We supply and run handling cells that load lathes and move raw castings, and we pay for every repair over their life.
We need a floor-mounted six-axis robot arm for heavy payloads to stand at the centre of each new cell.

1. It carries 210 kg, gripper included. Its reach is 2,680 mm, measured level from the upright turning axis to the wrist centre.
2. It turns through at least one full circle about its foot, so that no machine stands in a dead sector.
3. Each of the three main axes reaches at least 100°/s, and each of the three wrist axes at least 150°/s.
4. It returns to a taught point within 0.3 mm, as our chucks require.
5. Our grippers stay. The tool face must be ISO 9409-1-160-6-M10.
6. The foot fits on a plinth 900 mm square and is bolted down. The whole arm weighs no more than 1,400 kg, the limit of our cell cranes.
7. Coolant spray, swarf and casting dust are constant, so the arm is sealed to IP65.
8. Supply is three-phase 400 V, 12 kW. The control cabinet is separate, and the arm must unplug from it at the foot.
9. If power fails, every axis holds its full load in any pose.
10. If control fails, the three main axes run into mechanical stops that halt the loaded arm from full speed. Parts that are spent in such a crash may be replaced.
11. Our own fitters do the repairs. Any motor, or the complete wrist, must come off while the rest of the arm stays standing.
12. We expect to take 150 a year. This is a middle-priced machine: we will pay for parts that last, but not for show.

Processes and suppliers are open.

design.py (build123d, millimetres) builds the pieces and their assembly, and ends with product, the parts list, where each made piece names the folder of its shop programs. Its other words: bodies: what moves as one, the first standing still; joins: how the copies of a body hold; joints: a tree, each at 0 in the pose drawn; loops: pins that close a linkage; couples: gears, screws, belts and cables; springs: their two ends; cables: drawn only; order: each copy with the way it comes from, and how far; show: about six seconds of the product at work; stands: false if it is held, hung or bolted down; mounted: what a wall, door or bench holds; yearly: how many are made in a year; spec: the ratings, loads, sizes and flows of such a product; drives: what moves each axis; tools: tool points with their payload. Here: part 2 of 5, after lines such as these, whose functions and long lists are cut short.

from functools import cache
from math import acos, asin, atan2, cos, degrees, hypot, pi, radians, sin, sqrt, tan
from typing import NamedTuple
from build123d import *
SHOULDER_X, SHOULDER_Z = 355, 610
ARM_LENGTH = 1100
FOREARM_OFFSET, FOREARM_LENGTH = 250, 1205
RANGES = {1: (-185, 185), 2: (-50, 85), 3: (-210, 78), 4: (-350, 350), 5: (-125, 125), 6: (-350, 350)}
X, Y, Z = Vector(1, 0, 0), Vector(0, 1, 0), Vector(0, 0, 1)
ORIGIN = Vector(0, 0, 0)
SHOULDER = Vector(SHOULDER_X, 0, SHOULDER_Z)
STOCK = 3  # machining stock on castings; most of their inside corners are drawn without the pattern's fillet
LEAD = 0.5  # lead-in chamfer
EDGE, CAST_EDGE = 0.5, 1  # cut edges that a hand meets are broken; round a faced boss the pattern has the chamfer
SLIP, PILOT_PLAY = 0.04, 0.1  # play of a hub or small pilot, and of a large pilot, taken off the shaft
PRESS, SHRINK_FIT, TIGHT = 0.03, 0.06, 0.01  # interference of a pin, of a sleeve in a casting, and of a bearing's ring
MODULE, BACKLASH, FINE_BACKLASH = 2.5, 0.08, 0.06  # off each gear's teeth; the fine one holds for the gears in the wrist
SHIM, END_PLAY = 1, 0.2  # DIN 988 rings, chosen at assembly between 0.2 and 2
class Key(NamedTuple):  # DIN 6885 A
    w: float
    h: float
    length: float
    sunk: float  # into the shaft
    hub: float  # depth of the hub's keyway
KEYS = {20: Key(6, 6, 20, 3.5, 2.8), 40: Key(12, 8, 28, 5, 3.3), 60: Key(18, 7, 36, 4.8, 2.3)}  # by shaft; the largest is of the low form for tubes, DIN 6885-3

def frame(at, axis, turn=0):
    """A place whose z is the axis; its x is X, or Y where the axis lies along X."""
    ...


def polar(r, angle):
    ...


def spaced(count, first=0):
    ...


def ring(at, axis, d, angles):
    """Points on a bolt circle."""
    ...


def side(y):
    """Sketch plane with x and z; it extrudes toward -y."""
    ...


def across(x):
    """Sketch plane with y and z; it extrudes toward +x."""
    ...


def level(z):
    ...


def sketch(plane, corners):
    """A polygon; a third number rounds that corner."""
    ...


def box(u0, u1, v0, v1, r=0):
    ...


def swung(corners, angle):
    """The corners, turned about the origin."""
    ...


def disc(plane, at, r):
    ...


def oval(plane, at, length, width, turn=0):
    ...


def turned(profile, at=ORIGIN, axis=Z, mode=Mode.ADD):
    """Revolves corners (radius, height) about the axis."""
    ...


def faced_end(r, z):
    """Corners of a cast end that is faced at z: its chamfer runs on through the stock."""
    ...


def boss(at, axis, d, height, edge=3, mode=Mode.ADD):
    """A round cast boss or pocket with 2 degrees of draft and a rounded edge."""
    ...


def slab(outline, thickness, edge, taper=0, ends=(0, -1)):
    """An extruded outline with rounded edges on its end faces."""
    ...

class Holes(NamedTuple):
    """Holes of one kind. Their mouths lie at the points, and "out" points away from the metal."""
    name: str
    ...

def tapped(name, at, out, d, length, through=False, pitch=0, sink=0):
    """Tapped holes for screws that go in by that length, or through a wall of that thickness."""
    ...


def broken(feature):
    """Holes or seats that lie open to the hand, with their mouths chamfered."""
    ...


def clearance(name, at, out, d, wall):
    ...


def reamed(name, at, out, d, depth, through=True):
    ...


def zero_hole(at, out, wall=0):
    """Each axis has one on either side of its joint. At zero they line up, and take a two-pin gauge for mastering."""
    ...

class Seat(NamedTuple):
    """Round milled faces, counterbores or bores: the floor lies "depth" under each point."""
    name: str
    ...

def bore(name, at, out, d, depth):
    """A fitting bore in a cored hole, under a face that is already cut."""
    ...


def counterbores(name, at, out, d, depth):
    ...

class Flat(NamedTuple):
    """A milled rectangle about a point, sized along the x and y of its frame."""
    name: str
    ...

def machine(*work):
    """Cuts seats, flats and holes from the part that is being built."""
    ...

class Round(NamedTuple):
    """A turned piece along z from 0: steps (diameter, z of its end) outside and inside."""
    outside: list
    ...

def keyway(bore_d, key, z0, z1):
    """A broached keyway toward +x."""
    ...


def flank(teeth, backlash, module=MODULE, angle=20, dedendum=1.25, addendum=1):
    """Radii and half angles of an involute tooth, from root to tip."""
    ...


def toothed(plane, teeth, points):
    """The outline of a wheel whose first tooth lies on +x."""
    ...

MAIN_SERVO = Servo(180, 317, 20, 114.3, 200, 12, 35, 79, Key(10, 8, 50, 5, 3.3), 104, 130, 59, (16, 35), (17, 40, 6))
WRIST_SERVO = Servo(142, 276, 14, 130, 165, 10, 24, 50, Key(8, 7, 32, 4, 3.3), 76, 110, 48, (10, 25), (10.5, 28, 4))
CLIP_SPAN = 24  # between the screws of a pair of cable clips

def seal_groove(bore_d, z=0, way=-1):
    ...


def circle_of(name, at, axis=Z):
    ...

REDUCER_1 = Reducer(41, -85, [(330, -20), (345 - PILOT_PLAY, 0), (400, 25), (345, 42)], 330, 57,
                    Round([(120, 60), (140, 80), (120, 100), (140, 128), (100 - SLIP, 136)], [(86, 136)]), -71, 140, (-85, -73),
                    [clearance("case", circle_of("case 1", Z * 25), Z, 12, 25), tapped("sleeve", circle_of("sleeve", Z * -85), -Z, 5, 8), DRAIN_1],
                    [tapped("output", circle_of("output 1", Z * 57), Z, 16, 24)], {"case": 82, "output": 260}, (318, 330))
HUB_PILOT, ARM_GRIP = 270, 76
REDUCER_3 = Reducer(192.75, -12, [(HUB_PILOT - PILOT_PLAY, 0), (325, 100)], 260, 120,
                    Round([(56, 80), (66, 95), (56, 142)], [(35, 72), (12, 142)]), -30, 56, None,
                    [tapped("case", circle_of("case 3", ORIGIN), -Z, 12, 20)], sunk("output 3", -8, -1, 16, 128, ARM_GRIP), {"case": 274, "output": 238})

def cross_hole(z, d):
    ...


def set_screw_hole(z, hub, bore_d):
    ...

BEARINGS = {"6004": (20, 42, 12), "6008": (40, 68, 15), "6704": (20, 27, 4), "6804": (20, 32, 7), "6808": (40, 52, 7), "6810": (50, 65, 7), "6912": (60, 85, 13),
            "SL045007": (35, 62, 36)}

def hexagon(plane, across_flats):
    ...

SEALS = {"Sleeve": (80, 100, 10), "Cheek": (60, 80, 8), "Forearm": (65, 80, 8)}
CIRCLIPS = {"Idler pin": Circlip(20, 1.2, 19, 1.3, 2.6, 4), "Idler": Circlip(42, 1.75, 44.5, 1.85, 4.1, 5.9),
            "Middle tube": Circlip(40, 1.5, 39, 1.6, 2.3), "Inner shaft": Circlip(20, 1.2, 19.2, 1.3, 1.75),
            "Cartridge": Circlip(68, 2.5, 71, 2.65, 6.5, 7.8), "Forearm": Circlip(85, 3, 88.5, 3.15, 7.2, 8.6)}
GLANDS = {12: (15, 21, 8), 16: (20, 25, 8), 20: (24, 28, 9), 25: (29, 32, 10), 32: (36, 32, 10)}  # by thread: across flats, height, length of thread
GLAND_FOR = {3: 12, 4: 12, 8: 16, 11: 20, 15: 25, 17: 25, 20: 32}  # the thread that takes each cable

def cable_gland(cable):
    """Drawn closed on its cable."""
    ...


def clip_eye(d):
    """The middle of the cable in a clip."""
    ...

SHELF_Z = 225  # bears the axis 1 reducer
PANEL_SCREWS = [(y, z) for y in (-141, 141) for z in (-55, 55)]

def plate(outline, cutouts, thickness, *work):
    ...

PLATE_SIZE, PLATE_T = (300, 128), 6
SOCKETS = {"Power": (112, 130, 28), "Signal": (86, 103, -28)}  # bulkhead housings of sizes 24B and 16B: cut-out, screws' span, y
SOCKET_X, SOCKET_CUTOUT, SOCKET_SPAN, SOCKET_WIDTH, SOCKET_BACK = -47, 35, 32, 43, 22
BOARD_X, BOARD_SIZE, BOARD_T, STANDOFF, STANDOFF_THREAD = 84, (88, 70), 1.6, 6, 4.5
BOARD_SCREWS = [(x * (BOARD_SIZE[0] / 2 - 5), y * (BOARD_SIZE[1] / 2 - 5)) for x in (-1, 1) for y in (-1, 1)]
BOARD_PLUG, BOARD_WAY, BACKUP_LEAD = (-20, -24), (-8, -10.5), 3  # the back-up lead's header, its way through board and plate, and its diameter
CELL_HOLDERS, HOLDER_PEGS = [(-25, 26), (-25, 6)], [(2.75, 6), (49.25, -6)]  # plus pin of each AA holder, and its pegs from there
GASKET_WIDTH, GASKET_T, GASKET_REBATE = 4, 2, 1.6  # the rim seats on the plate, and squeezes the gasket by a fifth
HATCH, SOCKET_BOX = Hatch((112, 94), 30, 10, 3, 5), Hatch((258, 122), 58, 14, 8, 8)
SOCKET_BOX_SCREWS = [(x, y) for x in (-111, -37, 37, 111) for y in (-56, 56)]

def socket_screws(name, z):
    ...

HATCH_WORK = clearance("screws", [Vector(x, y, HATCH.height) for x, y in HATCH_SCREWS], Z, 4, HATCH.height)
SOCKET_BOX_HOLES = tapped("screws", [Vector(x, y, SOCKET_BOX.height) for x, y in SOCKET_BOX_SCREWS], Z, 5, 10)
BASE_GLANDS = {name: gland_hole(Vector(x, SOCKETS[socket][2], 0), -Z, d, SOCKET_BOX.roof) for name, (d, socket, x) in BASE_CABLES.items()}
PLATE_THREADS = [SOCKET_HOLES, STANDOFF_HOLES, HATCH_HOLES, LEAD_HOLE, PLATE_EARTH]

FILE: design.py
PLATE_HOLES = [clearance("screws", [Vector(y, z, PLATE_T) for y, z in PANEL_SCREWS], Z, 6, PLATE_T),
               clearance("socket box", [Vector(x, y, PLATE_T) for x, y in SOCKET_BOX_SCREWS], Z, 5, PLATE_T)]


def oblong(plane, length, width, r, at=(0, 0)):
    return sketch(plane, box(at[0] - length / 2, at[0] + length / 2, at[1] - width / 2, at[1] + width / 2, r))


def plate_outlines():
    return oblong(Plane.XY, *PLATE_SIZE, 6), [oblong(Plane.XY, length, SOCKET_CUTOUT, 2, (SOCKET_X, y)) for length, _, y in SOCKETS.values()]


def make_connector_plate():
    return plate(*plate_outlines(), PLATE_T, *PLATE_HOLES, *PLATE_THREADS)


def hatch(h, *work):
    with BuildPart() as cover:
        extrude(h.outline(0, 0), amount=h.height)
        extrude(h.outline(h.roof, h.wall), amount=h.height, mode=Mode.SUBTRACT)
        extrude(h.gasket(h.height, 0)[0], amount=-GASKET_REBATE, mode=Mode.SUBTRACT)
        machine(*work)
    return cover.part


def make_battery_cover():
    return hatch(HATCH, HATCH_WORK)


def make_battery_gasket():
    return plate(*HATCH.gasket(), GASKET_T)


def make_socket_box():
    return hatch(SOCKET_BOX, SOCKET_BOX_HOLES, *BASE_GLANDS.values())


def make_socket_box_gasket():
    return plate(*SOCKET_BOX.gasket(), GASKET_T)


def make_base_socket(name):
    """A heavy-duty bulkhead housing with its keyed insert; the plug's central lever takes its two pegs."""
    cutout, span, _ = SOCKETS[name]
    u, v = cutout / 2, SOCKET_CUTOUT / 2
    with BuildPart() as socket:
        extrude(oblong(Plane.XY, span + 10, SOCKET_WIDTH, 4), amount=4)
        extrude(oblong(Plane.XY, cutout + 8, SOCKET_WIDTH, 4), amount=29)
        extrude(disc(side(0), (0, 17), 3), amount=SOCKET_WIDTH / 2 + 4, both=True)
        extrude(oblong(Plane.XY, cutout - 2, SOCKET_CUTOUT - 1, 3), amount=-SOCKET_BACK)
        extrude(sketch(level(29), [(-u, -v), (u, -v), (u, v - 6), (u - 6, v), (-u, v)]), amount=-16, mode=Mode.SUBTRACT)
        machine(clearance("screws", socket_screws(name, 4), Z, 4, 4))
    return socket.part


def make_standoff():
    with BuildPart() as standoff:
        extrude(hexagon(Plane.XY, 5.5), amount=STANDOFF)
        extrude(disc(Plane.XY, (0, 0), 1.5), amount=-6)
        extrude(disc(level(STANDOFF), (0, 0), 1.5), amount=-STANDOFF_THREAD, mode=Mode.SUBTRACT)
    return standoff.part


def make_battery_board():
    with BuildPart() as board:
        extrude(sketch(Plane.XY, box(-BOARD_SIZE[0] / 2, BOARD_SIZE[0] / 2, -BOARD_SIZE[1] / 2, BOARD_SIZE[1] / 2)), amount=BOARD_T)
        machine(Holes("screws", [Vector(x, y, BOARD_T) for x, y in BOARD_SCREWS], Z, 3.2, BOARD_T, through=True),
                Holes("lead", [Vector(*BOARD_WAY, BOARD_T)], Z, 6.4, BOARD_T, through=True),
                Holes("holder pegs", [Vector(x + u, y + v, BOARD_T) for x, y in CELL_HOLDERS for u, v in HOLDER_PEGS], Z, 2.65, BOARD_T, through=True))
    return board.part


# ---------------------------------------------------------------- spur gears
class Gear(NamedTuple):
    teeth: int
    z: tuple  # where the teeth start and end
    blank: Round
    key: Key = None
    holes: tuple = ()
    backlash: float = BACKLASH

    @property
    def bore(self):
        """The diameter that fits on its shaft or bearing."""
        return min(self.blank.inside)[0] if self.key else self.blank.inside[0][0]


def spur(teeth, z, hubs, inside, *more):
    """hubs: the steps outside, with None for the diameter over the teeth."""
    return Gear(teeth, z, Round([(d or MODULE * (teeth + 2), end) for d, end in hubs], inside), *more)


def spur_gear(g, *grooves):
    with BuildPart() as gear:
        turned(g.blank.profile())
        teeth = toothed(Plane.XY, g.teeth, flank(g.teeth, g.backlash))
        with BuildSketch(level(g.z[0])):
            Circle(MODULE * (g.teeth + 4) / 2)
            add(teeth, mode=Mode.SUBTRACT)
        extrude(amount=g.z[1] - g.z[0], mode=Mode.SUBTRACT)
        if g.key:
            keyway(g.bore, g.key, 0, g.blank.length)
        for groove in grooves:
            turned(groove, mode=Mode.SUBTRACT)
        machine(*g.holes)
    return gear.part


PINION_START, PINION_DRAW = 6, 1.5  # from a servo's flange to its shaft's shoulder, and from the shaft's end to the washer


def washer_seat(m):
    return m.reach - PINION_START + PINION_DRAW


def pinion(m, teeth, start, face, hub, well):
    """Keyed on a servo's shaft, and drawn against its shoulder by a screw at the bottom of a well."""
    return spur(teeth, (start, start + face), [(hub, start), (None, start + face)], [(m.shaft, washer_seat(m)), (well, start + face)], m.key)


CENTRE_GEAR = spur(94, (10, 34), [(140, 10), (None, 34)], [(100, 22), (200, 34)], None, [clearance("screws", circle_of("gear 1", Z * 22), Z, 8, 22)])
TURRET_PINION = pinion(MAIN_SERVO, 26, 77, 26, 56, 46)
# The pinion that reaches furthest is the smallest, so that each motor draws out past the other axes' wheels
PAIR_TEETH, PINION_TEETH, WRIST_FACE = 80, {4: 20, 5: 25, 6: 30}, 14
MOTOR_FACE = 115  # from axis 3, along the forearm, as are the planes of the three gear pairs
GEAR_PLANE = {4: 200, 5: 176, 6: 159}
PINIONS = {n: pinion(WRIST_SERVO, PINION_TEETH[n], x - MOTOR_FACE - PINION_START, WRIST_FACE, 42, 32) for n, x in GEAR_PLANE.items()}
WHEEL_4_DISH, WHEEL_6_HUB, WHEEL_6_PIN = 16, 12, 6.5
WHEEL_5_END = GEAR_PLANE[4] + WHEEL_4_DISH - GEAR_PLANE[5]
WHEEL_6_END = WHEEL_6_HUB + GEAR_PLANE[5] - GEAR_PLANE[6] - SHIM - END_PLAY
WHEELS = {4: spur(PAIR_TEETH - PINION_TEETH[4], (0, WRIST_FACE), [(None, WRIST_FACE), (80, 61), (70, 66)], [(68, WHEEL_4_DISH), (60, 66)], KEYS[60], [set_screw_hole(26.5, 80, 60)]),
          5: spur(PAIR_TEETH - PINION_TEETH[5], (0, WRIST_FACE), [(None, WRIST_FACE), (62, 38), (44, WHEEL_5_END)], [(40, WHEEL_5_END)], KEYS[40], [set_screw_hole(20, 62, 40)]),
          6: spur(PAIR_TEETH - PINION_TEETH[6], (WHEEL_6_HUB, WHEEL_6_HUB + WRIST_FACE), [(36, WHEEL_6_HUB), (None, WHEEL_6_HUB + WRIST_FACE), (25, WHEEL_6_END)],
                  [(20, WHEEL_6_END)], None, [cross_hole(WHEEL_6_PIN, 36)])}
WHEEL_START = {n: GEAR_PLANE[n] - g.z[0] for n, g in WHEELS.items()}
CHEEK_TEETH, CHEEK_FACE, IDLER_SEAT = 21, 18, 4  # the cheek's bearing and seal pass over a gear of this size
IDLER = spur(25, (0, CHEEK_FACE), [(None, CHEEK_FACE)], [(42 - TIGHT, IDLER_SEAT + BEARINGS["6004"][2]), (36, CHEEK_FACE)], None, (), FINE_BACKLASH)
IDLER_GROOVE = IDLER_SEAT - CIRCLIPS["Idler"].width
IDLER_X = MODULE * (CHEEK_TEETH + IDLER.teeth) / 2
CROSS_X = 2 * IDLER_X


def make_centre_gear():
    return spur_gear(CENTRE_GEAR)


def make_turret_pinion():
    return spur_gear(TURRET_PINION)


def make_pinion(axis):
    return spur_gear(PINIONS[axis])


def make_wheel(axis):
    return spur_gear(WHEELS[axis])


def make_idler():
    return spur_gear(IDLER, CIRCLIPS["Idler"].section(IDLER_GROOVE))


# ---------------------------------------------------------------- the hub that axes 2 and 3 share
HUB_FACE, HUB_BACK = -65, -25  # the reducer's face and the motor's
ARM_FACE = -175
HUB_RECESS = REDUCER_3.face + ARM_FACE - HUB_FACE


def hub_wall(at, r):
    turned([(54, -HUB_BACK - STOCK), (r, -HUB_BACK - STOCK, 6), (r, STOCK - HUB_FACE, 4), (132, STOCK - HUB_FACE), (132, -HUB_FACE - 16, 3), (54, -HUB_FACE - 16)], at, -Y)


def hub_room(at):
    turned([(0, -200), (54, -200), (54, -HUB_FACE - 16), (132, -HUB_FACE - 16, 3), (132, 80), (0, 80)], at, -Y, Mode.SUBTRACT)


def hub_seats(at, reducer_face, motor_face):
    return [Seat("reducer face", [at + Y * HUB_FACE], -Y, reducer_face, 0, HUB_PILOT - 2 * STOCK), bore("reducer pilot", at + Y * HUB_FACE, -Y, HUB_PILOT, 13),
            Seat("motor face", [at + Y * HUB_BACK], Y, motor_face, 0, 108), bore("motor pilot", at + Y * HUB_BACK, Y, MAIN_SERVO.pilot, 25)]


def hub_holes(at, axis):
    return [clearance("reducer", circle_of(f"case {axis}", at + Y * HUB_BACK, -Y), Y, 12, HUB_BACK - HUB_FACE),
            tapped("motor", ring(at + Y * HUB_BACK, Y, MAIN_SERVO.circle, spaced(4, 45)), Y, 12, 24, True)]


def hub_plugs(at, angles):
    """Grease goes in and out beside the motor."""
    return tapped("grease", ring(at + Y * HUB_BACK, Y, 220, angles), Y, 10, 24, True, 1)


# Just past each end of its range, a lug meets a buffer on a tough pin in the lower arm
STOP_PIN_D, STOP_PIN_SUNK, BUFFER, BUFFER_GAP = 40, 55, (70, 45), 2
BUFFER_GRIP = 0.97  # a buffer's bore, as a share of its pin
STOP_PIN = Round([(STOP_PIN_D + SHRINK_FIT, STOP_PIN_SUNK + BUFFER_GAP + BUFFER[1])])
LUG_END = ARM_FACE + 5


def arc_wall(at, radii, y0, y1, first, last):
    """A piece of a ring round a hub, between two angles from +x toward +z."""
    revolve(sketch(Plane(at, x_dir=X, z_dir=Z).rotated((0, -first, 0)), box(*radii, y0, y1)), Axis(at, -Y), last - first)


def make_stop_pin():
    return turned_piece(STOP_PIN)


# ---------------------------------------------------------------- turret
DECK_R, SKIRT_Z, DECK_Z = 217, 272, (278, 335)
OUTPUT_1_Z = SHELF_Z + REDUCER_1.face
GEAR_ROOM_R, GEAR_ROOM_Z = 128, 319
MOTOR_1_ANGLE, MOTOR_1_Z = 78.5, 400
MOTOR_1 = Vector(*polar(MODULE * (CENTRE_GEAR.teeth + TURRET_PINION.teeth) / 2, MOTOR_1_ANGLE), MOTOR_1_Z)
DRUM_R = 184
BALANCER_Y = -218
TRUNNION = Vector(-359, BALANCER_Y, 612)
EAR_R, EAR_IN, EAR_OUT, EAR_T = 56, 150, 190, 30  # the ears' faces, from the balancer's middle
NOSE_Y = (HUB_FACE - STOCK, 125)
NOSE = [(207, 300), (207, 452, 30), (165, 522), (SHOULDER_X, SHOULDER_Z), (545, 545), (359, 356, 200), (309, 301, 90), (218, DECK_Z[0])]
NOSE_WINDOWS = [box(248, 293, DECK_Z[1], 446, 8), [(316, 352, 6), (316, 427, 8), (392, 424, 8), (362, 380, 30)]]
LIP = [(100, DECK_Z[0]), (218, DECK_Z[0], 200), (309, 301, 90), (358, 355), (348, 362), (300, DECK_Z[1], 40), (100, DECK_Z[1])]
BRACKET = [(-218, SKIRT_Z - 5), (85, SKIRT_Z - 5), (85, 345), (-325, 656), (-359, 612), (-399, 573), (-218, 392, 110)]
BEAM = [(-359, 560), (-60, 532, 300), (200, 532), (230, 744), (0, 676, 400), (-359, 664)]
LEG = [(-203, DECK_Z[1] - 10), (-70, DECK_Z[1] - 10), (-70, 565), (-203, 565)]  # ties the beam to the deck: with the pillar they make a closed frame under the shoulder
REDUCER_ROOM_R = 182.5
FRONT_LUG = [(526, 567, 3), (511, 528, 3), (526, 520, 3), (577, 547, 6), (577, 567, 4)]
REAR_LUG = [(128, 692, 4), (128, 668, 4), (166, 645, 4), (183, 652, 4), (191, 697, 4), (159, 723, 4)]
LUG_SKIRT, LUG_SKIRT_ANGLES = (175.5, 193), (-78, -20)  # backs the front lug, which the arm falls on
FINGER_X, FINGER_Z, FINGER_HALF = (279, 301), (226, 268, 320), (25, 50)  # drags the stop of axis 1
CLIP_PAD_Z = 800
SEAL_BOSS_Z = DECK_Z[1] + 8  # the sleeve's seal lies flush with its top, so that no water stands on the lip
BUNDLE, BUNDLE_Z = 44, 565  # one clip grips all six cables over the axis
BRACKET_Y = BALANCER_Y - EAR_OUT
BRACKET_T, WING_TOP = EAR_OUT - EAR_IN, DECK_Z[1]  # as thick as its ear, on a wing as thick as the deck, so that the springs' pull leaves the balancer square to its pins
WING_CORNER = [(-218, -305), (-140, -150), (-218, -150)]  # cut back: the wing's rear edge slants in to the deck

TURRET_SCREWS = circle_of("output 1", Z * DECK_Z[1])
TURRET_SEAT = 36  # metal under the screws' heads
MOTOR_PAD = 90
UNDER_MOTOR = [p for p in TURRET_SCREWS if max(abs(p.X - MOTOR_1.X), abs(p.Y - MOTOR_1.Y)) < MOTOR_PAD + 14]  # reached through motor 1's pad
MOTOR_1_HOLES = tapped("motor 1", ring(MOTOR_1, Z, MAIN_SERVO.circle, spaced(4, 45)), Z, 12, 24, True)
EAR_HOLES = [tapped("trunnion", ring(TRUNNION + way * EAR_OUT, way, 74, spaced(6)), way, 8, 14.5) for way in (-Y, Y)]
DECK_CLAMPS = broken(tapped("lifting", [Vector(x, y, z) for x, y, z in ((-150, -270, WING_TOP), (20, -270, WING_TOP), (-150, 120, DECK_Z[1]), (215, -115, DECK_Z[1]))], Z, 10, DECK_Z[1] - SKIRT_Z, True))
SIDE_CLAMPS = [broken(tapped("fork bracket", [Vector(-221, BRACKET_Y, 500)], -Y, 10, BRACKET_T, True)),
               broken(tapped("harness clip", [Vector(x, BALANCER_Y + EAR_IN + EAR_T, z) for x, z in ((-clip_eye(BUNDLE).Y, BUNDLE_Z), (90, 620), (-100, 492))], Y, 8, EAR_T, True))]
EAR_BORES = [reamed("trunnion", [TRUNNION + way * EAR_OUT], way, 50, EAR_OUT - EAR_IN) for way in (-Y, Y)]
FORK_HOLES = tapped("fork bracket", [Vector(x, BRACKET_Y, 492) for x in (-263, -178)], -Y, 16, BRACKET_T, True, sink=26)
LOOP_CLIP_HOLES = tapped("loop clips", [Vector(SHOULDER_X - 20, y, CLIP_PAD_Z) for y in (-48, 10)], Z, 8, 14)
PLUG = (10, 8, 5)  # DIN 906 M10 x 1: thread, length, socket
DECK_PLUG = tapped("grease", [Vector(-85, -85, DECK_Z[1])], Z, 10, DECK_Z[1] - GEAR_ROOM_Z, True, 1)
SHOULDER_PLUGS = hub_plugs(SHOULDER, (90, 270))
TURRET_EARTH = tapped("earth", [Vector(-85, BALANCER_Y + EAR_IN + EAR_T, 625)], Y, 6, 7)
TURRET_SEATS = [
    Seat("output face", [Z * OUTPUT_1_Z], -Z, 324, 0, 2 * GEAR_ROOM_R), bore("output pilot", Z * SKIRT_Z, -Z, REDUCER_1.output, OUTPUT_1_Z - SKIRT_Z),
    bore("seal", Z * GEAR_ROOM_Z, -Z, SEALS["Sleeve"][1], SEAL_BOSS_Z - GEAR_ROOM_Z + 0.5),
    Seat("motor 1 face", [MOTOR_1], Z, 250, 0, 80), Seat("motor 1 pilot", [MOTOR_1], Z, MAIN_SERVO.pilot, 5, 80, 0, True),
    broken(counterbores("screw seats", [p for p in TURRET_SCREWS if p not in UNDER_MOTOR], Z, 16, DECK_Z[1] - OUTPUT_1_Z - TURRET_SEAT)),
    counterbores("deep screw seats", UNDER_MOTOR, Z, 16, DECK_Z[1] - OUTPUT_1_Z - TURRET_SEAT)._replace(stock=MOTOR_1_Z + STOCK - DECK_Z[1]),
    *hub_seats(SHOULDER, 344, 318), *(Seat("ear", [TRUNNION + way * EAR_OUT], way, 2 * EAR_R + 2) for way in (-Y, Y))]
TURRET_HOLES = [
    clearance("output", TURRET_SCREWS, Z, 16, DECK_Z[1] - OUTPUT_1_Z), MOTOR_1_HOLES, *hub_holes(SHOULDER, 2), *EAR_HOLES, LOOP_CLIP_HOLES, DECK_PLUG, SHOULDER_PLUGS, TURRET_EARTH,
    zero_hole(Vector(0, DECK_R, 305), Y), zero_hole(SHOULDER + Vector(DRUM_R, -45, 0), X),
    FORK_HOLES, tapped("fork bracket", [Vector(x, BRACKET_Y, 368) for x in (-168, -28)], -Y, 12, 14, sink=20)]


@cache
def turret_casting():
    beam_y = BALANCER_Y + EAR_IN
    finger = [(FINGER_HALF[0], FINGER_Z[0], 4), (FINGER_HALF[0], FINGER_Z[1], 30), (FINGER_HALF[1], FINGER_Z[2], 4)]
    with BuildPart() as bracket:  # the near ear rises from a wing of the deck
        extrude(sketch(across(-420), [(-150, SKIRT_Z), (BRACKET_Y, SKIRT_Z, 95), (BRACKET_Y, 700), (BRACKET_Y + BRACKET_T, 700), (BRACKET_Y + BRACKET_T, WING_TOP, 58), (-150, WING_TOP)]), amount=520)
        extrude(sketch(side(-140), BRACKET), amount=300, mode=Mode.INTERSECT)
        extrude(sketch(level(SKIRT_Z), WING_CORNER), amount=WING_TOP - SKIRT_Z, mode=Mode.SUBTRACT)
    with BuildPart() as lip:
        extrude(sketch(side(160), LIP), amount=320)
        extrude(sketch(level(260), [(100, -190), (240, -150, 200), (365, NOSE_Y[0] - 2), (365, NOSE_Y[1]), (240, 160, 200), (100, 190)]), amount=120, mode=Mode.INTERSECT)
    with BuildPart() as shoulder:  # a cup round motor 2, on a pillar, a rib and a strut
        extrude(sketch(side(NOSE_Y[1]), NOSE), amount=NOSE_Y[1] - NOSE_Y[0])
        for window in NOSE_WINDOWS:
            extrude(sketch(side(NOSE_Y[1]), window), amount=NOSE_Y[1] - NOSE_Y[0], mode=Mode.SUBTRACT)
        extrude(disc(side(NOSE_Y[1]), (SHOULDER_X, SHOULDER_Z), DRUM_R), amount=NOSE_Y[1] - NOSE_Y[0])
        extrude(sketch(level(CLIP_PAD_Z), box(SHOULDER_X - 45, SHOULDER_X + 5, NOSE_Y[0] + 4, 24, 6)), amount=-28)
        extrude(sketch(across(100), [(NOSE_Y[1], 430), (NOSE_Y[1] + 10, 430), (NOSE_Y[1] + 10, 830), (20, 830)]), amount=500, mode=Mode.SUBTRACT)
    with BuildPart() as turret:
        turned([(0, DECK_Z[1]), (DECK_R, DECK_Z[1], 8), (DECK_R, SKIRT_Z), (203, SKIRT_Z), (200, DECK_Z[0]), (183, DECK_Z[0]), (180, SKIRT_Z), (0, SKIRT_Z)])
        add([bracket.part, lip.part, shoulder.part])
        add(slab(sketch(side(beam_y + EAR_T), BEAM), EAR_T, 5))
        add(slab(sketch(side(beam_y + EAR_T), LEG), EAR_T, 5))
        for way in (-Y, Y):
            turned([(0, EAR_IN), (EAR_R + 0.5, EAR_IN), *faced_end(EAR_R - 1, EAR_OUT)], TRUNNION, way)
        add(slab(sketch(side(20), FRONT_LUG), 20 - LUG_END, 2.5))
        add(slab(sketch(side(-40), REAR_LUG), -40 - LUG_END, 3))
        arc_wall(SHOULDER, LUG_SKIRT, LUG_END + 4, HUB_BACK - 5, *LUG_SKIRT_ANGLES)
        turned([(0, HUB_BACK + STOCK), (DRUM_R - 14, HUB_BACK + STOCK, 6), (DRUM_R - 13, 140), (0, 140)], SHOULDER, Y, Mode.SUBTRACT)
        hub_room(SHOULDER)
        extrude(disc(side(NOSE_Y[0]), (SHOULDER_X, SHOULDER_Z), REDUCER_ROOM_R), amount=NOSE_Y[0] - ARM_FACE, mode=Mode.SUBTRACT)
        turned([(0, -70), (64, -70), (64, -65), (56, -65, 6), (56, -24, 10), (70, -24), (0, -20)], MOTOR_1)
        extrude(sketch(level(MOTOR_1_Z - 24), box(MOTOR_1.X - MOTOR_PAD, MOTOR_1.X + MOTOR_PAD, MOTOR_1.Y - MOTOR_PAD, MOTOR_1.Y + MOTOR_PAD, 24)), amount=24 + STOCK)
        boss(Z * DECK_Z[1], Z, 124, SEAL_BOSS_Z - DECK_Z[1])
        add(slab(sketch(across(FINGER_X[0]), finger + [(-c[0], *c[1:]) for c in reversed(finger)]), FINGER_X[1] - FINGER_X[0], 2))
        extrude(sketch(level(276), box(-258, -205, -15, 15, 6)), amount=10)  # zero pointer
        turned([(0, 260), (162, 260), (162, OUTPUT_1_Z - STOCK), (GEAR_ROOM_R, OUTPUT_1_Z - STOCK), (GEAR_ROOM_R, GEAR_ROOM_Z, 2), (47, GEAR_ROOM_Z),
                (47, 350), (0, 350)], mode=Mode.SUBTRACT)
        turned([(0, 5), (40, 5), (40, -111, 2), (0, -111)], MOTOR_1, mode=Mode.SUBTRACT)
    return turret.part


def make_turret():
    with BuildPart() as turret:
        add(turret_casting())
        machine(*TURRET_SEATS, DECK_CLAMPS, *SIDE_CLAMPS, *TURRET_HOLES, *EAR_BORES)
    return turret.part


SLEEVE_FLANGE = 8
SLEEVE_LAND = SEALS["Sleeve"][0] - SLIP
SLEEVE = Round([(112, SLEEVE_FLANGE), (SLEEVE_LAND, 218)], [(68, 218)], (SLEEVE_LAND,))  # its land is hardened, ground and hard-chromed
SLEEVE_HOLES = clearance("screws", circle_of("sleeve", ORIGIN), -Z, 5, SLEEVE_FLANGE)


def turned_piece(shape, *work, grooves=()):
    with BuildPart() as piece:
        turned(shape.profile())
        for groove in grooves:
            turned(groove, mode=Mode.SUBTRACT)
        machine(*work)
    return piece.part


def make_cable_sleeve():
    return turned_piece(SLEEVE, SLEEVE_HOLES)


def make_edge_bush():
    """Keeps the cables off the sleeve's steel."""
    r = (SLEEVE.inside[0][0] + SHRINK_FIT) / 2
    with BuildPart() as bush:
        turned([(r - 3, -20, 1), (r - LEAD, -20), (r, LEAD - 20), (r, 0), (r + 5, 0), (r + 5, 6, 2), (r - 3, 6, 5)])
    return bush.part


# ---------------------------------------------------------------- lower arm, from axis 2
ARM_HUB_R = (182, 163)
ARM_WIDTHS = [(164, 125), (146, 240), (131, 370), (124, 480), (122, 600), (123, 720), (129, 840), (139, 930), (150, 1005)]  # half width, height
ARM_PARTING, ARM_RIM, ARM_FLOOR, ARM_OUTSIDE, ARM_WALL = -190, -265, -230, -340, 13
ARM_LEVELS = [(ARM_FACE, 12), (ARM_PARTING, 0), (-297, 3), (ARM_OUTSIDE - 5, 41)]  # y, and how far the outline is set in
ARM_PROFILE = [(-160, -200), (ARM_RIM, -200), (ARM_RIM, 25, 200), (ARM_OUTSIDE, 355, 150), (ARM_OUTSIDE, 922), (ARM_FLOOR, 1190), (ARM_FLOOR, 1300), (-160, 1300)]
ROD_EYE = Vector(-225, BALANCER_Y, -37)
CLEVIS_R, CLEVIS_GAP = 45, 45
ARM_PADS, ARM_WINDOWS = (352, 793), (400, 620)
REAR_EAR = (-200, ARM_LENGTH - 125, 20)
SHOULDER_STOP, ELBOW_STOP_R = polar(205, 86), 200
ARM_STOPS = [Vector(SHOULDER_STOP[0], ARM_FACE, SHOULDER_STOP[1]), Vector(0, ARM_FACE, ARM_LENGTH - ELBOW_STOP_R)]
LIFTING_EYE = Vector(136, ARM_FLOOR, ARM_LENGTH + 131)
GUIDE_SCREWS = [(x, z) for x in (-42, 42) for z in (-56, 56)]

ARM_HUBS = [Vector(0, ARM_FACE, z) for z in (0, ARM_LENGTH)]
ROD_PIN_FACE = Vector(ROD_EYE.X, ARM_RIM + 2, ROD_EYE.Z)
ROD_PIN_HOLES = tapped("rod pin", ring(ROD_PIN_FACE, -Y, 60, spaced(4, 45)), -Y, 8, 24, True)
STOP_PIN_HOLES = reamed("stop pins", ARM_STOPS, Y, STOP_PIN_D, STOP_PIN_SUNK + 1, False)
ARM_EARTH = tapped("earth", [Vector(-80, ARM_FACE, 400)], Y, 6, ARM_WALL, True)
GUIDE_HOLES = tapped("cable guides", [Vector(x, ARM_FACE, w + z) for w in ARM_WINDOWS for x, z in GUIDE_SCREWS], Y, 6, ARM_WALL, True)
ARM_CLAMPS = broken(tapped("transport", [Vector(0, ARM_FACE, 168), Vector(106, ARM_FACE, -110)], Y, 10, 92, True))
EYE_HOLE = broken(Holes("lifting eye", [LIFTING_EYE], -Y, 16, ARM_FACE - ARM_FLOOR, through=True))
ARM_SEATS = [*(Seat("output face", [p - Y * HUB_RECESS], Y, 254, 0, 150) for p in ARM_HUBS),
             *(bore("output pilot", p, Y, REDUCER_3.output, HUB_RECESS) for p in ARM_HUBS),
             Seat("rod pin face", [ROD_PIN_FACE], -Y, 87, 0, 0, 2)]

ARM_HOLES = [*(tapped("output", circle_of(f"output {n}", p - Y * HUB_RECESS, -Y), Y, 16, 24) for n, p in enumerate(ARM_HUBS, 2)),
             reamed("rod pin", [ROD_PIN_FACE], -Y, 35, ARM_FACE - ROD_PIN_FACE.Y), ROD_PIN_HOLES, STOP_PIN_HOLES, GUIDE_HOLES, ARM_EARTH, EYE_HOLE,
             Holes("vent", [Vector(0, ARM_OUTSIDE + 8, 300)], -Y, 6, 24, through=True),
             zero_hole(Vector(ARM_HUB_R[0], -205, 0), X), zero_hole(Vector(-ARM_HUB_R[1], -205, ARM_LENGTH), -X),
             broken(tapped("accessory pads", [Vector(x, ARM_OUTSIDE - 5, z) for z in ARM_PADS for x in (-16, 0, 16)], -Y, 8, 6))]


def arm_outline(y, inset):
    low, high = polar(ARM_HUB_R[0] - inset, 10), polar(ARM_HUB_R[1] - inset, -10)
    edge = [low, *((w - inset, z) for w, z in ARM_WIDTHS), (high[0], ARM_LENGTH + high[1])]
    with BuildSketch(side(y)) as outline:
        with BuildLine():
            for way in (1, -1):
                Spline(*[(way * u, v) for u, v in edge], tangents=[polar(1, 90 + 10 * way), polar(1, 90 - 10 * way)])
            ThreePointArc(edge[0], (0, inset - ARM_HUB_R[0]), (-edge[0][0], edge[0][1]))
            ThreePointArc(edge[-1], (0, ARM_LENGTH + ARM_HUB_R[1] - inset), (-edge[-1][0], edge[-1][1]))
        make_face()
    return outline.sketch


def egg(y, z, r, reach):
    """Half a circle, and half an ellipse that reaches up, or down if negative."""
    way = 1 if reach > 0 else -1
    with BuildSketch(side(y)) as outline:
        with BuildLine():
            ThreePointArc((-r, z), (0, z - way * r), (r, z))
            Spline(*[(polar(r, a)[0], z + polar(reach, a)[1]) for a in range(0, 181, 30)], tangents=[(0, way), (0, -way)])
        make_face()
    return outline.sketch


def arm_pockets(grow=0):
    """The hollows in the outer face, round both hubs."""
    for z, floor, rim in ((0, (ARM_FLOOR - 14, 157, 183), (156, 262)), (ARM_LENGTH, (ARM_FLOOR, 145, -163), (150, -188))):
        sign, y = (1 if floor[2] > 0 else -1), (ARM_FACE if grow else floor[0])
        loft([egg(y, z, floor[1] + grow, floor[2] + sign * grow), egg(ARM_OUTSIDE - 6, z, max(rim[0], floor[1] + 4) + grow, rim[1] + sign * grow)], mode=Mode.SUBTRACT)


def arm_room(wall):
    with BuildPart() as room:
        loft([arm_outline(y, inset + wall) for y, inset in ((ARM_FACE - wall, 6), (ARM_PARTING - 8, 1), (-292, 3), (ARM_OUTSIDE, 42))], ruled=True)
        extrude(sketch(across(-200), [(-170, 172 + wall), (-299 + wall, 172 + wall, 8), (ARM_OUTSIDE + wall, 355, 150), (ARM_OUTSIDE + wall, 920),
                                      (-326 + wall, 962 - wall, 8), (-170, 962 - wall)]), amount=400, mode=Mode.INTERSECT)
        arm_pockets(wall + 2)
        for at in ARM_STOPS:  # a boss behind each stop pin
            boss(at, -Y, STOP_PIN_D + 2 * wall + 6, STOP_PIN_SUNK + STOP_PIN_D / 3 + wall - 5, 6, Mode.SUBTRACT)
    return room.part


@cache
def arm_casting():
    eye = (ROD_EYE.X, ROD_EYE.Z)
    clevis = [(-150, 110), (-180, 10, 55), (eye[0] - CLEVIS_R - 3, eye[1] + CLEVIS_R + 2, CLEVIS_R - 2), (eye[0] - CLEVIS_R + 3, eye[1] - CLEVIS_R - 1, CLEVIS_R - 2), (-170, -86, 90), (-110, -135), (-100, 0)]
    ears = [[(60, ARM_LENGTH + 135), (LIFTING_EYE.X + 34, LIFTING_EYE.Z + 33, 24), (140, ARM_LENGTH + 55)],
            [(-135, ARM_LENGTH - 75), REAR_EAR, (-115, ARM_LENGTH - 155)]]
    with BuildPart() as arm:
        loft([arm_outline(*row) for row in ARM_LEVELS], ruled=True)
        extrude(sketch(across(-300), ARM_PROFILE), amount=600, mode=Mode.INTERSECT)
        for outline, outside in ((clevis, ARM_RIM), (ears[0], ARM_FLOOR), (ears[1], -210)):
            extrude(sketch(side(ARM_PARTING), outline), amount=ARM_PARTING - outside, taper=2)
            extrude(sketch(side(ARM_PARTING), outline), amount=ARM_PARTING - ARM_FACE, taper=2)
        for z in ARM_PADS:
            add(slab(oval(side(ARM_OUTSIDE + 10), (0, z), 84, 62), 15, 3, 5, [-1]))
            fillet(arm.edges(Select.NEW), 2)
        arm_pockets()
        with BuildSketch(side(ARM_FLOOR - 15)):  # three fields between the ribs
            Circle(152)
            Circle(57, mode=Mode.SUBTRACT)
            with PolarLocations(100, 3, 70):
                Rectangle(120, 20, mode=Mode.SUBTRACT)
            fillet(vertices(), 10)
        extrude(amount=-15, taper=8, mode=Mode.SUBTRACT)
        turned([(38, -ARM_FLOOR), (57, -ARM_FLOOR), (55, -ARM_RIM - 3, 4), (40, -ARM_RIM - 3, 4)], ORIGIN, -Y)
        turned([(0, -ARM_FLOOR), (37.5, -ARM_FLOOR, 5), (40.5, -ARM_RIM), (0, -ARM_RIM)], ORIGIN, -Y, Mode.SUBTRACT)
        for p in ARM_HUBS:
            turned([(0, 1), (127.5, 1), (127, STOCK - HUB_RECESS), (76, STOCK - HUB_RECESS), (72, -32, 8), (0, -32)], p, Y, Mode.SUBTRACT)
        add(arm_room(ARM_WALL), mode=Mode.SUBTRACT)
        for z in ARM_WINDOWS:
            extrude(oval(side(ARM_FACE), (0, z), 116, 62, 90), amount=ARM_WALL + 1, mode=Mode.SUBTRACT)
        extrude(sketch(side(BALANCER_Y + CLEVIS_GAP / 2), [(-300, 150), (-174, 150), (-178, 0, 200), (-161, -84, 200), (-110, -150), (-300, -150)]), amount=CLEVIS_GAP, mode=Mode.SUBTRACT)
    return arm.part


def make_lower_arm():
    with BuildPart() as arm:
        add(arm_casting())
        machine(*ARM_SEATS, ARM_CLAMPS, *ARM_HOLES)
    return arm.part


# Each core window is closed by a bent plate, whose flange holds the harness out past the upper arm's sweep: y runs down the arm, z out of it
GUIDE_T, GUIDE_HALF, GUIDE_TOP, GUIDE_FLANGE, GUIDE_REACH, GUIDE_CLIPS, GUIDE_CORNER = 5, 53, -70, 90, 280, 262, 12
GUIDE_WORK = [clearance("screws", [Vector(x, y, GUIDE_T) for x, y in GUIDE_SCREWS], Z, 6, GUIDE_T),
              tapped("clips", [Vector(s * CLIP_SPAN / 2, GUIDE_FLANGE + GUIDE_T, GUIDE_CLIPS) for s in (-1, 1)], Y, 8, GUIDE_T, True)]


def make_cable_guide():
    t, y = GUIDE_T, GUIDE_FLANGE
    with BuildPart() as guide:
        extrude(sketch(across(-GUIDE_HALF), [(GUIDE_TOP, 0), (y + t, 0, 2 * t), (y + t, GUIDE_REACH), (y, GUIDE_REACH), (y, t, t), (GUIDE_TOP, t)]), amount=2 * GUIDE_HALF)
        fillet(guide.edges().filter_by(Axis.Z).group_by(Axis.Y)[0] + guide.edges().filter_by(Axis.Y).group_by(Axis.Z)[-1], GUIDE_CORNER)
        machine(*GUIDE_WORK)
    return guide.part


# ---------------------------------------------------------------- balancer: x along the rod, from the trunnion
ROD_PIN = SHOULDER + ROD_EYE
ROD_SPAN = (ROD_PIN - TRUNNION).length
BALANCER_TILT = degrees(atan2(TRUNNION.Z - ROD_PIN.Z, ROD_PIN.X - TRUNNION.X))
BARREL_R, RIM_R, BARREL_BORE, BARREL_X = 120, 123, 106, (-277, 357)
BLOCK_HALF, BLOCK_CORNER, BLOCK_X, FRONT_WALL = 128, 98, (236, 292), 26
BOSS_FACE, BUSH_FLANGE = 142.8, 2
ROD_D, ROD_THREAD, ROD_THREAD_LENGTH, EYE_LENGTH, EYE_R, EYE_T = 50, 24, 38, 88, 42, 40
# Outside, wire, active coils, preload, springs in a row; the middle ones are wound left-hand, and each has 5 mm to the next.
# The two slender sizes are pairs in series, with a guide on the rod between them: none is over 4.8 diameters long, so none buckles.
# Together 71 N/mm: 19 kN upright, 33 kN at full lean. They are hot-coiled from chrome-silicon steel, ground at the ends, preset and shot-peened,
# and see 740 MPa at full lean (865 inside the coil). With the rated load they leave axis 2 about 5800 N m at most
SPRINGS = {"Outer": (206, 23, 11.5, 290, 1), "Middle": (150, 16, 7, 131, 2), "Inner": (108, 12, 9, 103, 2)}
SPRING_WIRE = "chrome-silicon 61SiCr7, 1700 MPa, preset"
SPRING_STEP, PISTON_T, SEAT_T, GUIDE_WEB, PISTON_X = 8, 12, 8, 10, -262
SEAT_STEPS = [SPRINGS["Outer"][0], *(outside - 2 * wire - 2 for outside, wire, *_ in SPRINGS.values())]
ROD_JOURNAL = ROD_D - 0.07  # as ground; its hard chrome brings it to f7, the shaft that wrapped bushes to ISO 3547 take
WIPER = (ROD_D, 60, 7)
ROD_BUSH = Round(((55, 40),), ((ROD_D, 40),))
PISTON_HUB = (70, 54)
PISTON = Round([*((d, PISTON_T + k * SPRING_STEP) for k, d in enumerate(SEAT_STEPS)), PISTON_HUB], [(132, SPRING_STEP), (70, 2 * SPRING_STEP), (ROD_THREAD - 2, PISTON_HUB[1])])
SEAT_HUB, SEAT_PILOT = 80, (80, 8)  # from the hub's end to the barrel's front wall; diameter and length in that wall
SEAT_X, SEAT_LENGTH = BARREL_X[1] - FRONT_WALL - SEAT_HUB, SEAT_HUB + SEAT_PILOT[1]
FRONT_SEAT = Round([*((d, SEAT_HUB - SEAT_T - k * SPRING_STEP) for k, d in reversed([*enumerate([*SEAT_STEPS[1:], PISTON_HUB[0]])])),
                    (SEAT_STEPS[0], SEAT_HUB), (SEAT_PILOT[0] - SLIP, SEAT_LENGTH)],
                   [(ROD_BUSH.outside[0][0], SEAT_LENGTH - WIPER[2]), (WIPER[1], SEAT_LENGTH)])
SPRING_ROOM = (PISTON_X + PISTON_T, SEAT_X + SEAT_HUB - SEAT_T)
GUIDE_X, GUIDE_LENGTH = sum(SPRING_ROOM) / 2, GUIDE_WEB + 4 * SPRING_STEP
SPRING_GUIDE = Round([(SEAT_STEPS[3], SPRING_STEP), (SEAT_STEPS[2], 2 * SPRING_STEP), (SPRINGS["Middle"][0] + 2, 2 * SPRING_STEP + GUIDE_WEB),
                      (SEAT_STEPS[2], GUIDE_LENGTH - SPRING_STEP), (SEAT_STEPS[3], GUIDE_LENGTH)], [(ROD_BUSH.outside[0][0], GUIDE_LENGTH)])
# The eye clamps a collar on the rod. With the rod pin out, its flange lands on the front seat 2.4 mm past the dead centre and 4 mm before the piston
# would reach the lid: rod, piston and seat then hold the preload among themselves, and the lid goes on and comes off unloaded
COLLAR_GAP = 7
COLLAR_X = SEAT_X + SEAT_LENGTH + COLLAR_GAP
COLLAR_LENGTH = round(ROD_SPAN - EYE_LENGTH - COLLAR_X, 2)
COLLAR = Round([(SEAT_PILOT[0] - 6, 8), (ROD_D, COLLAR_LENGTH)], [(ROD_THREAD + PILOT_PLAY, COLLAR_LENGTH)])
ROD_X = PISTON_X + PISTON.length - ROD_THREAD_LENGTH
ROD_LENGTH = COLLAR_X - ROD_X + int(COLLAR_LENGTH) + ROD_THREAD_LENGTH
ROD = Round([(ROD_THREAD, ROD_THREAD_LENGTH - 5), (ROD_THREAD - 3, ROD_THREAD_LENGTH), (ROD_JOURNAL, COLLAR_X - ROD_X), (ROD_THREAD, ROD_LENGTH)])
ROD_THREADS = [(0, ROD.outside[0][1]), (ROD_LENGTH, ROD_LENGTH - ROD_THREAD_LENGTH - 6)]  # the front one runs out inside the collar
PISTON_HOLE = tapped("rod", [Z * PISTON.length], Z, ROD_THREAD, PISTON.length - 2 * SPRING_STEP, True, 2)
EYE_BEARING = BEARINGS["SL045007"]  # sealed, full of rollers, and greased through its pin: 79 kN static
EYE_HOLES = [Seat("shoulder", [Z * EYE_T / 2], Z, EYE_BEARING[1] - 5, EYE_T + 0.5, 0, 0),
             Seat("bearing seat", [Z * EYE_T / 2], Z, EYE_BEARING[1] - 2 * TIGHT, (EYE_T + EYE_BEARING[2]) / 2, EYE_BEARING[1] - 5, 0, True),
             tapped("rod", [X * -EYE_LENGTH], -X, ROD_THREAD, ROD_THREAD_LENGTH, pitch=2)]
EYE_SHANK = 58
PISTON_LOCK = set_screw_hole(PISTON.length - 9, PISTON_HUB[0], ROD_THREAD)
EYE_LOCK = set_screw_hole(0, EYE_SHANK, ROD_THREAD)._replace(at=[Vector(22 - EYE_LENGTH, EYE_SHANK / 2, 0)])
LID_BOSS, LID_T, LID_SCREWS = 22, 15, (228, spaced(8, 22.5))
LID = Round([(76, LID_BOSS), (246, LID_BOSS + LID_T), (216 - 2 * PILOT_PLAY, LID_BOSS + LID_T + 4)])
LID_WORK = [broken(counterbores("screws", ring(Z * LID_BOSS, Z, *LID_SCREWS), -Z, 8, 9)), clearance("screws", ring(Z * LID_BOSS, Z, *LID_SCREWS), -Z, 8, LID_T),
            tapped("breather", [Vector(0, 75, LID_BOSS)], -Z, 16, LID_T + 4, True, 1.5),
            tapped("jacking", [Vector(x, 0, LID_BOSS) for x in (-75, 75)], -Z, 16, LID_T + 4, True, 1.5)]
PIN_FLANGE, PIN_SEAT = 14, 5.5
TRUNNION_PIN = Round([(104, PIN_FLANGE), (50 - SLIP, PIN_FLANGE + EAR_OUT - 145), (40 - SLIP, PIN_FLANGE + EAR_OUT - 119)])
# No anvil reaches into the clevis, so the rod pin is ground to g6 and goes through ears and bearing by hand; its flange is screwed to the arm.
# The bearing only rocks, and floats on the greased pin: the trunnions alone set the balancer's place across the robot
ROD_PIN_PLAY = 0.02
ROD_END_PIN = Round([(84, PIN_FLANGE), (EYE_BEARING[0] - ROD_PIN_PLAY, PIN_FLANGE + 86)])


NIPPLE_HOLE = tapped("grease nipple, or a puller", [ORIGIN], -Z, 10, 12, pitch=1)


def pin_work(circle, angles):
    at = ring(ORIGIN, Z, circle, angles)
    return [broken(counterbores("screws", at, -Z, 8, PIN_FLANGE - PIN_SEAT)), clearance("screws", at, -Z, 8, PIN_FLANGE), NIPPLE_HOLE]


def grease_way(pin, z):
    """From the nipple along the pin, and out on the unloaded side of its hardened journal"""
    r = pin.outside[-1][0] / 2
    return [Holes("grease way", [ORIGIN], -Z, 6, z + 3), Holes("grease outlet", [Vector(0, r, z)], Y, 4, r, through=True)]


TRUNNION_PIN_WORK, ROD_PIN_WORK = pin_work(74, spaced(6)), pin_work(60, spaced(4, 45))
TRUNNION_GREASE, ROD_PIN_GREASE = grease_way(TRUNNION_PIN, TRUNNION_PIN.length - 13), grease_way(ROD_END_PIN, PIN_FLANGE + BALANCER_Y - ROD_PIN_FACE.Y)
LID_HOLES = tapped("lid", ring(X * BARREL_X[0], X, *LID_SCREWS), -X, 8, 14)
BARREL_CLAMPS = broken(tapped("press fixture", ring(X * BARREL_X[1], X, 280, spaced(4, 45)), X, 10, 110, True))
BARREL_SEATS = [Seat("rear face", [X * BARREL_X[0]], -X, 254, 0, 2 * BARREL_BORE - 2), Seat("lid pilot", [X * BARREL_X[0]], -X, 216, 6, 2 * BARREL_BORE, 0, True),
                bore("seat pilot", X * BARREL_X[1], X, SEAT_PILOT[0], FRONT_WALL + 1), *(Seat("trunnion boss", [way * BOSS_FACE], way, 76) for way in (-Y, Y))]
BUSH_BORES = [reamed("trunnion bush", [way * BOSS_FACE], way, 44, 42) for way in (-Y, Y)]
BARREL_SPUR, BARREL_SPUR_HALF = Vector(-72, 0, -116), 52  # the boss across the underside
BARREL_LIFTING = broken(tapped("lifting", [Vector(x, 0, BARREL_R + 20) for x in (-170, 176)], Z, 12, 14))


@cache
def barrel_casting():
    h, c = BLOCK_HALF, BLOCK_CORNER
    block = [(0, -h - 1), (c, 1 - h, 6), (h, -c, 6), (h, c, 6), (c, h - 1, 6), (0, h + 1), (-c, h - 1, 6), (-h, c, 6), (-h, -c, 6), (-c, 1 - h, 6)]
    with BuildPart() as front:  # the square block runs into the barrel on a cone
        extrude(sketch(across(BLOCK_X[0]), block), amount=BARREL_X[1] - BLOCK_X[0])
        turned([(0, BLOCK_X[0]), (BARREL_R - 1, BLOCK_X[0]), (168, BLOCK_X[1] + 4), (168, BARREL_X[1]), (0, BARREL_X[1])], ORIGIN, X, Mode.INTERSECT)
    with BuildPart() as barrel:
        turned([(0, BARREL_X[0] - STOCK), (RIM_R, BARREL_X[0] - STOCK), (RIM_R, BARREL_X[0] + 8), (BARREL_R, BARREL_X[0] + 18), (BARREL_R, BLOCK_X[1]), (0, BLOCK_X[1])], ORIGIN, X)
        add(front.part)
        for way in (-Y, Y):
            boss(way * 105, way, 70, BOSS_FACE + STOCK - 105, 1)
            fillet(barrel.edges(Select.NEW), 6)
            boss(BARREL_SPUR, way, 30, BARREL_SPUR_HALF)
        for x in (-170, 176):
            boss(Vector(x, 0, BARREL_R - 8), Z, 30, 28, 2)
            fillet(barrel.edges(Select.NEW), 4)
        turned([(0, -300), (BARREL_BORE, -300), (BARREL_BORE, BARREL_X[1] - FRONT_WALL, 2), (37, BARREL_X[1] - FRONT_WALL), (37, 400), (0, 400)], ORIGIN, X, Mode.SUBTRACT)
    return barrel.part


def make_barrel():
    with BuildPart() as barrel:
        add(barrel_casting())
        machine(*BARREL_SEATS, BARREL_CLAMPS, LID_HOLES, BARREL_LIFTING, *BUSH_BORES)
        chamfer(barrel.faces().sort_by(Axis.X)[0].outer_wire().edges(), EDGE)
    return barrel.part


def eye_outline():
    with BuildSketch() as outline:
        Circle(EYE_R)
        with Locations((-EYE_LENGTH / 2, 0)):
            Rectangle(EYE_LENGTH, EYE_SHANK)
        fillet(outline.vertices().group_by(Axis.X)[1], 20)
    return outline.sketch


def make_rod_eye():
    with BuildPart() as eye:
        extrude(eye_outline(), amount=EYE_T / 2, both=True)
        machine(*EYE_HOLES, EYE_LOCK)
    return eye.part


def make_rod():
    return turned_piece(ROD)


def make_piston():
    return turned_piece(PISTON, PISTON_HOLE, PISTON_LOCK)


def make_front_seat():
    return turned_piece(FRONT_SEAT)


def make_spring_guide():
    return turned_piece(SPRING_GUIDE)


def make_rod_collar():
    return turned_piece(COLLAR)


def make_balancer_lid():
    return turned_piece(LID, *LID_WORK)


def make_trunnion_pin():
    return turned_piece(TRUNNION_PIN, *TRUNNION_PIN_WORK, *TRUNNION_GREASE)


def make_rod_pin():
    return turned_piece(ROD_END_PIN, *ROD_PIN_WORK, *ROD_PIN_GREASE)


def spring_ends(name):
    """Along the rod, for each spring of that size."""
    k = list(SPRINGS).index(name) * SPRING_STEP
    rear, front, half = SPRING_ROOM[0] + k, SPRING_ROOM[1] - k, GUIDE_WEB / 2 + k - SPRING_STEP
    return [(rear, front)] if SPRINGS[name][-1] == 1 else [(rear, GUIDE_X - half), (GUIDE_X + half, front)]


def make_spring(name):
    (outside, wire, *_), (a, b) = SPRINGS[name], spring_ends(name)[0]
    with BuildPart() as spring:
        turned(box(outside / 2 - wire, outside / 2, 0, b - a))
    return spring.part


def make_breather():
    with BuildPart() as breather:
        extrude(hexagon(Plane.XY, 24), amount=8)
        turned([(0, -12), (8, -12), (8, 4), (11.5, 4), (11.5, 20, 3), (0, 20)])
    return breather.part


def make_lid_plug():  # DIN 910
    with BuildPart() as plug:
        turned([(0, -12), (8, -12), (8, 0), (10.5, 0), (10.5, 3), (0, 3)])
        extrude(hexagon(level(3), 17), amount=6)
    return plug.part


# ---------------------------------------------------------------- elbow housing, from axis 3
ELBOW_R, GEARBOX_FACE, GEARBOX_HALF, GEARBOX_TOP = 172, 240, 150, 392
GEARBOX = [(-GEARBOX_HALF, 243, 8), (-GEARBOX_HALF, GEARBOX_TOP, 20), (GEARBOX_HALF, GEARBOX_TOP, 20), (GEARBOX_HALF, 232, 8), (139, 221, 8), (139, 98, 20),
           (-45, 98, 10), (-66, 128, 10), (-112, 187, 40)]
GEAR_ROOM = [(-135, 262, 12), (-135, 377, 20), (135, 377, 20), (135, 240, 12), (124, 228, 12), (124, 113, 20), (-42, 113, 16), (-76, 210, 12)]
GEAR_ROOM_X = (144, 216)
WEB = [(0, 0), (128, -112), (205, -10, 260), (GEARBOX_FACE, 128, 60), (GEARBOX_FACE, 236), (116, 236), (112, 168, 58), (0, 168)]
GUSSET = [(196, 110), (182, 20, 200), (150, -72), (162, -68), (205, -6, 200), (234, 110)]
MOTOR_ANGLES = {4: 138, 5: 42, 6: -50.5}  # round the forearm's axis, from +y toward +z
WRIST_MOTORS = {n: Vector(MOTOR_FACE, *polar(MODULE * PAIR_TEETH / 2, a)) + Z * FOREARM_OFFSET for n, a in MOTOR_ANGLES.items()}
LUG_R, LUG_HALF, LUG_WALL, OVERRUN = (168, 208), 13, 14, 2  # meet the buffer on the lower arm so many degrees past the range
LUG_LEAD = degrees(asin((LUG_HALF + BUFFER[0] / 2) / ELBOW_STOP_R)) + OVERRUN
ELBOW_LUGS = (RANGES[3][1] - 90 + LUG_LEAD, RANGES[3][0] + 270 - LUG_LEAD)
SPIGOT_D, SPIGOT, FOREARM_RING = 160, 10, 170
FOREARM_BOLTS = (222, spaced(12, 15))
BOX_AT, BOX_SIZE, BOX_SCREWS = Vector(178, GEARBOX_HALF, 306), (120, 150, 92), [(x, y) for x in (-50, 50) for y in (-62, 62)]

GEARBOX_AXIS = Vector(GEARBOX_FACE, 0, FOREARM_OFFSET)
BLIND_BOLTS = (195, 225)  # the others open into the gear room
FOREARM_HOLES = [tapped("forearm", ring(GEARBOX_AXIS, X, FOREARM_BOLTS[0], [a for a in FOREARM_BOLTS[1] if a not in BLIND_BOLTS]), X, 12, GEARBOX_FACE - GEAR_ROOM_X[1], True),
                 tapped("forearm", ring(GEARBOX_AXIS, X, FOREARM_BOLTS[0], BLIND_BOLTS), X, 12, 22)]
WRIST_MOTOR_HOLES = tapped("motors", [p for at in WRIST_MOTORS.values() for p in ring(at, X, WRIST_SERVO.circle, spaced(4, 45))], -X, 10, 16)
BOX_HOLES = tapped("junction box", [BOX_AT + Vector(x, 0, y) for x, y in BOX_SCREWS], Y, 5, 8)
GEARBOX_PLUGS = [tapped("grease", [Vector(180, 0, GEARBOX_TOP + 5)], Z, 10, 20, True, 1), tapped("drain", [Vector(168, 85, 98)], -Z, 10, 15, True, 1)]
ELBOW_PLUGS = hub_plugs(ORIGIN, (90, 180))
ELBOW_EARTH = tapped("earth", [Vector(222, 139, 165)], Y, 6, 6.5)
ELBOW_SEATS = [*hub_seats(ORIGIN, 330, 244), Seat("screw seats", hub_holes(ORIGIN, 3)[0].at, Y, 20),
               Seat("forearm face", [GEARBOX_AXIS], X, 264, 0, SPIGOT_D - 6), bore("forearm pilot", GEARBOX_AXIS, X, SPIGOT_D, 25),
               Flat("upper motors' face", Vector(MOTOR_FACE, 0, 321), -X, (316, 156)), Flat("lower motor's face", Vector(MOTOR_FACE, 74.5, 168), -X, (166, 156)),
               *(bore("motor pilot", at, -X, WRIST_SERVO.pilot, 6) for at in WRIST_MOTORS.values())]
ELBOW_HOLES = [*hub_holes(ORIGIN, 3), *FOREARM_HOLES, WRIST_MOTOR_HOLES, BOX_HOLES, *GEARBOX_PLUGS, ELBOW_PLUGS, ELBOW_EARTH, zero_hole(Vector(-ELBOW_R, -45, 0), -X),
               tapped("accessory", [Vector(205, -GEARBOX_HALF, z) for z in (288, 343)], -Y, 6, 6)]


@cache
def elbow_casting():
    near = HUB_FACE - STOCK
    with BuildPart() as gusset:
        extrude(sketch(side(130), GUSSET), amount=160)
        extrude(sketch(across(140), [(-40, -80), (-20, -80), (40, 10, 150), (128, 112), (-40, 112)]), amount=110, mode=Mode.INTERSECT)
    with BuildPart() as elbow:
        add(slab(sketch(across(MOTOR_FACE - STOCK), GEARBOX), GEARBOX_FACE - MOTOR_FACE + STOCK, 4, ends=[-1]))
        turned([(0, 0), (130, 0), (129, STOCK), (0, STOCK)], GEARBOX_AXIS, X)
        boss(Vector(180, 0, GEARBOX_TOP), Z, 72, 5, 2)
        hub_wall(ORIGIN, ELBOW_R)
        extrude(sketch(side(HUB_BACK + STOCK), WEB), amount=HUB_BACK + STOCK - near)
        add(gusset.part)
        for a in ELBOW_LUGS:
            extrude(sketch(side(HUB_BACK + STOCK), swung(box(160, LUG_R[1], -LUG_HALF, LUG_HALF, 5), a)), amount=HUB_BACK + STOCK - near)
            add(slab(sketch(side(near), swung(box(*LUG_R, -LUG_HALF, LUG_HALF, 5), a)), near - LUG_END, 3, ends=[-1]))
        arc_wall(ORIGIN, (LUG_R[0] + 0.5, LUG_R[0] + LUG_WALL), LUG_END + 4, near + 6, *ELBOW_LUGS)  # each lug backs the other
        hub_room(ORIGIN)
        extrude(sketch(across(GEAR_ROOM_X[0]), GEAR_ROOM), amount=GEAR_ROOM_X[1] - GEAR_ROOM_X[0], mode=Mode.SUBTRACT)
        turned([(0, 5), (SPIGOT_D / 2 - STOCK, 5), (SPIGOT_D / 2 - STOCK, -40), (0, -40)], GEARBOX_AXIS, X, Mode.SUBTRACT)
        for at in WRIST_MOTORS.values():
            extrude(disc(across(MOTOR_FACE - 5), (at.Y, at.Z), WRIST_SERVO.pilot / 2 - STOCK), amount=GEAR_ROOM_X[0] - MOTOR_FACE + 5, mode=Mode.SUBTRACT)
    return elbow.part


def make_elbow_housing():
    with BuildPart() as elbow:
        add(elbow_casting())
        machine(*ELBOW_SEATS, *ELBOW_HOLES)
        turned(seal_groove(FOREARM_RING), GEARBOX_AXIS, X, Mode.SUBTRACT)
    return elbow.part


# Entries of the junction box, in its frame (x forward, y down, z out from the housing): point, way out, cable
BOX_X, BOX_Y = BOX_SIZE[0] / 2, BOX_SIZE[1] / 2
BOX_ENTRIES = {"power": ((-20, BOX_Y, 27), Y, 20), "signal": ((-20, BOX_Y, 72), Y, 15), "power 3": ((26, BOX_Y, 27), Y, 15), "encoder 3": ((26, BOX_Y, 68), Y, 8),
               "power 4": ((-BOX_X, -38, 58), -X, 11), "encoder 4": ((-BOX_X, -38, 22), -X, 8), "power 5": ((-BOX_X, -2, 58), -X, 11), "encoder 5": ((-BOX_X, -2, 22), -X, 8),
               "power 6": ((-BOX_X, 36, 58), -X, 11), "encoder 6": ((-BOX_X, 36, 22), -X, 8), "earth": ((BOX_X, 44, 20), X, 4)}
BOX_PLUGS, BOX_PLUG_LENGTH = {"power": 44, "signal": 28}, 40  # the trunks end in keyed round plugs of two sizes; the other entries are glands
BOX_LID, BOX_FOOT = 18, 8


def entry_length(name):
    return BOX_PLUG_LENGTH if name in BOX_PLUGS else GLANDS[GLAND_FOR[BOX_ENTRIES[name][2]]][1]


def make_junction_box():  # lid, plugs, glands and terminals are drawn as one with the box
    w, h, t = BOX_SIZE
    with BuildPart() as case:
        add(slab(oblong(Plane.XY, w, h, 6), t - BOX_LID, 1, ends=[-1]))
        add(slab(oblong(level(t - BOX_LID), w, h, 6), BOX_LID, 1))
        for name, (at, way, d) in BOX_ENTRIES.items():
            if name in BOX_PLUGS:
                r = BOX_PLUGS[name] / 2
                turned([(0, -3), (r - 3, -3), (r - 3, 6), (r, 6), (r, 22, 1), (r - 3, 22), (d / 2 + 3, BOX_PLUG_LENGTH, 2), (0, BOX_PLUG_LENGTH)], Vector(at), way)
            else:
                with Locations(frame(Vector(at), way)):
                    add(cable_gland(d))
        corners = [Vector(x, y, t) for x, y in BOX_SCREWS]
        machine(counterbores("screws", corners, Z, 5, t - BOX_FOOT), clearance("screws", corners, Z, 5, t))
    return case.part


# ---------------------------------------------------------------- forearm: z along it, from the elbow's face
FOREARM_FLANGE_D, FOREARM_FLANGE, TUBE_R, TUBE_WALL = 255, 28, 80, 12
BELL_R, BELL_Z = 117, (507, 572, 620)
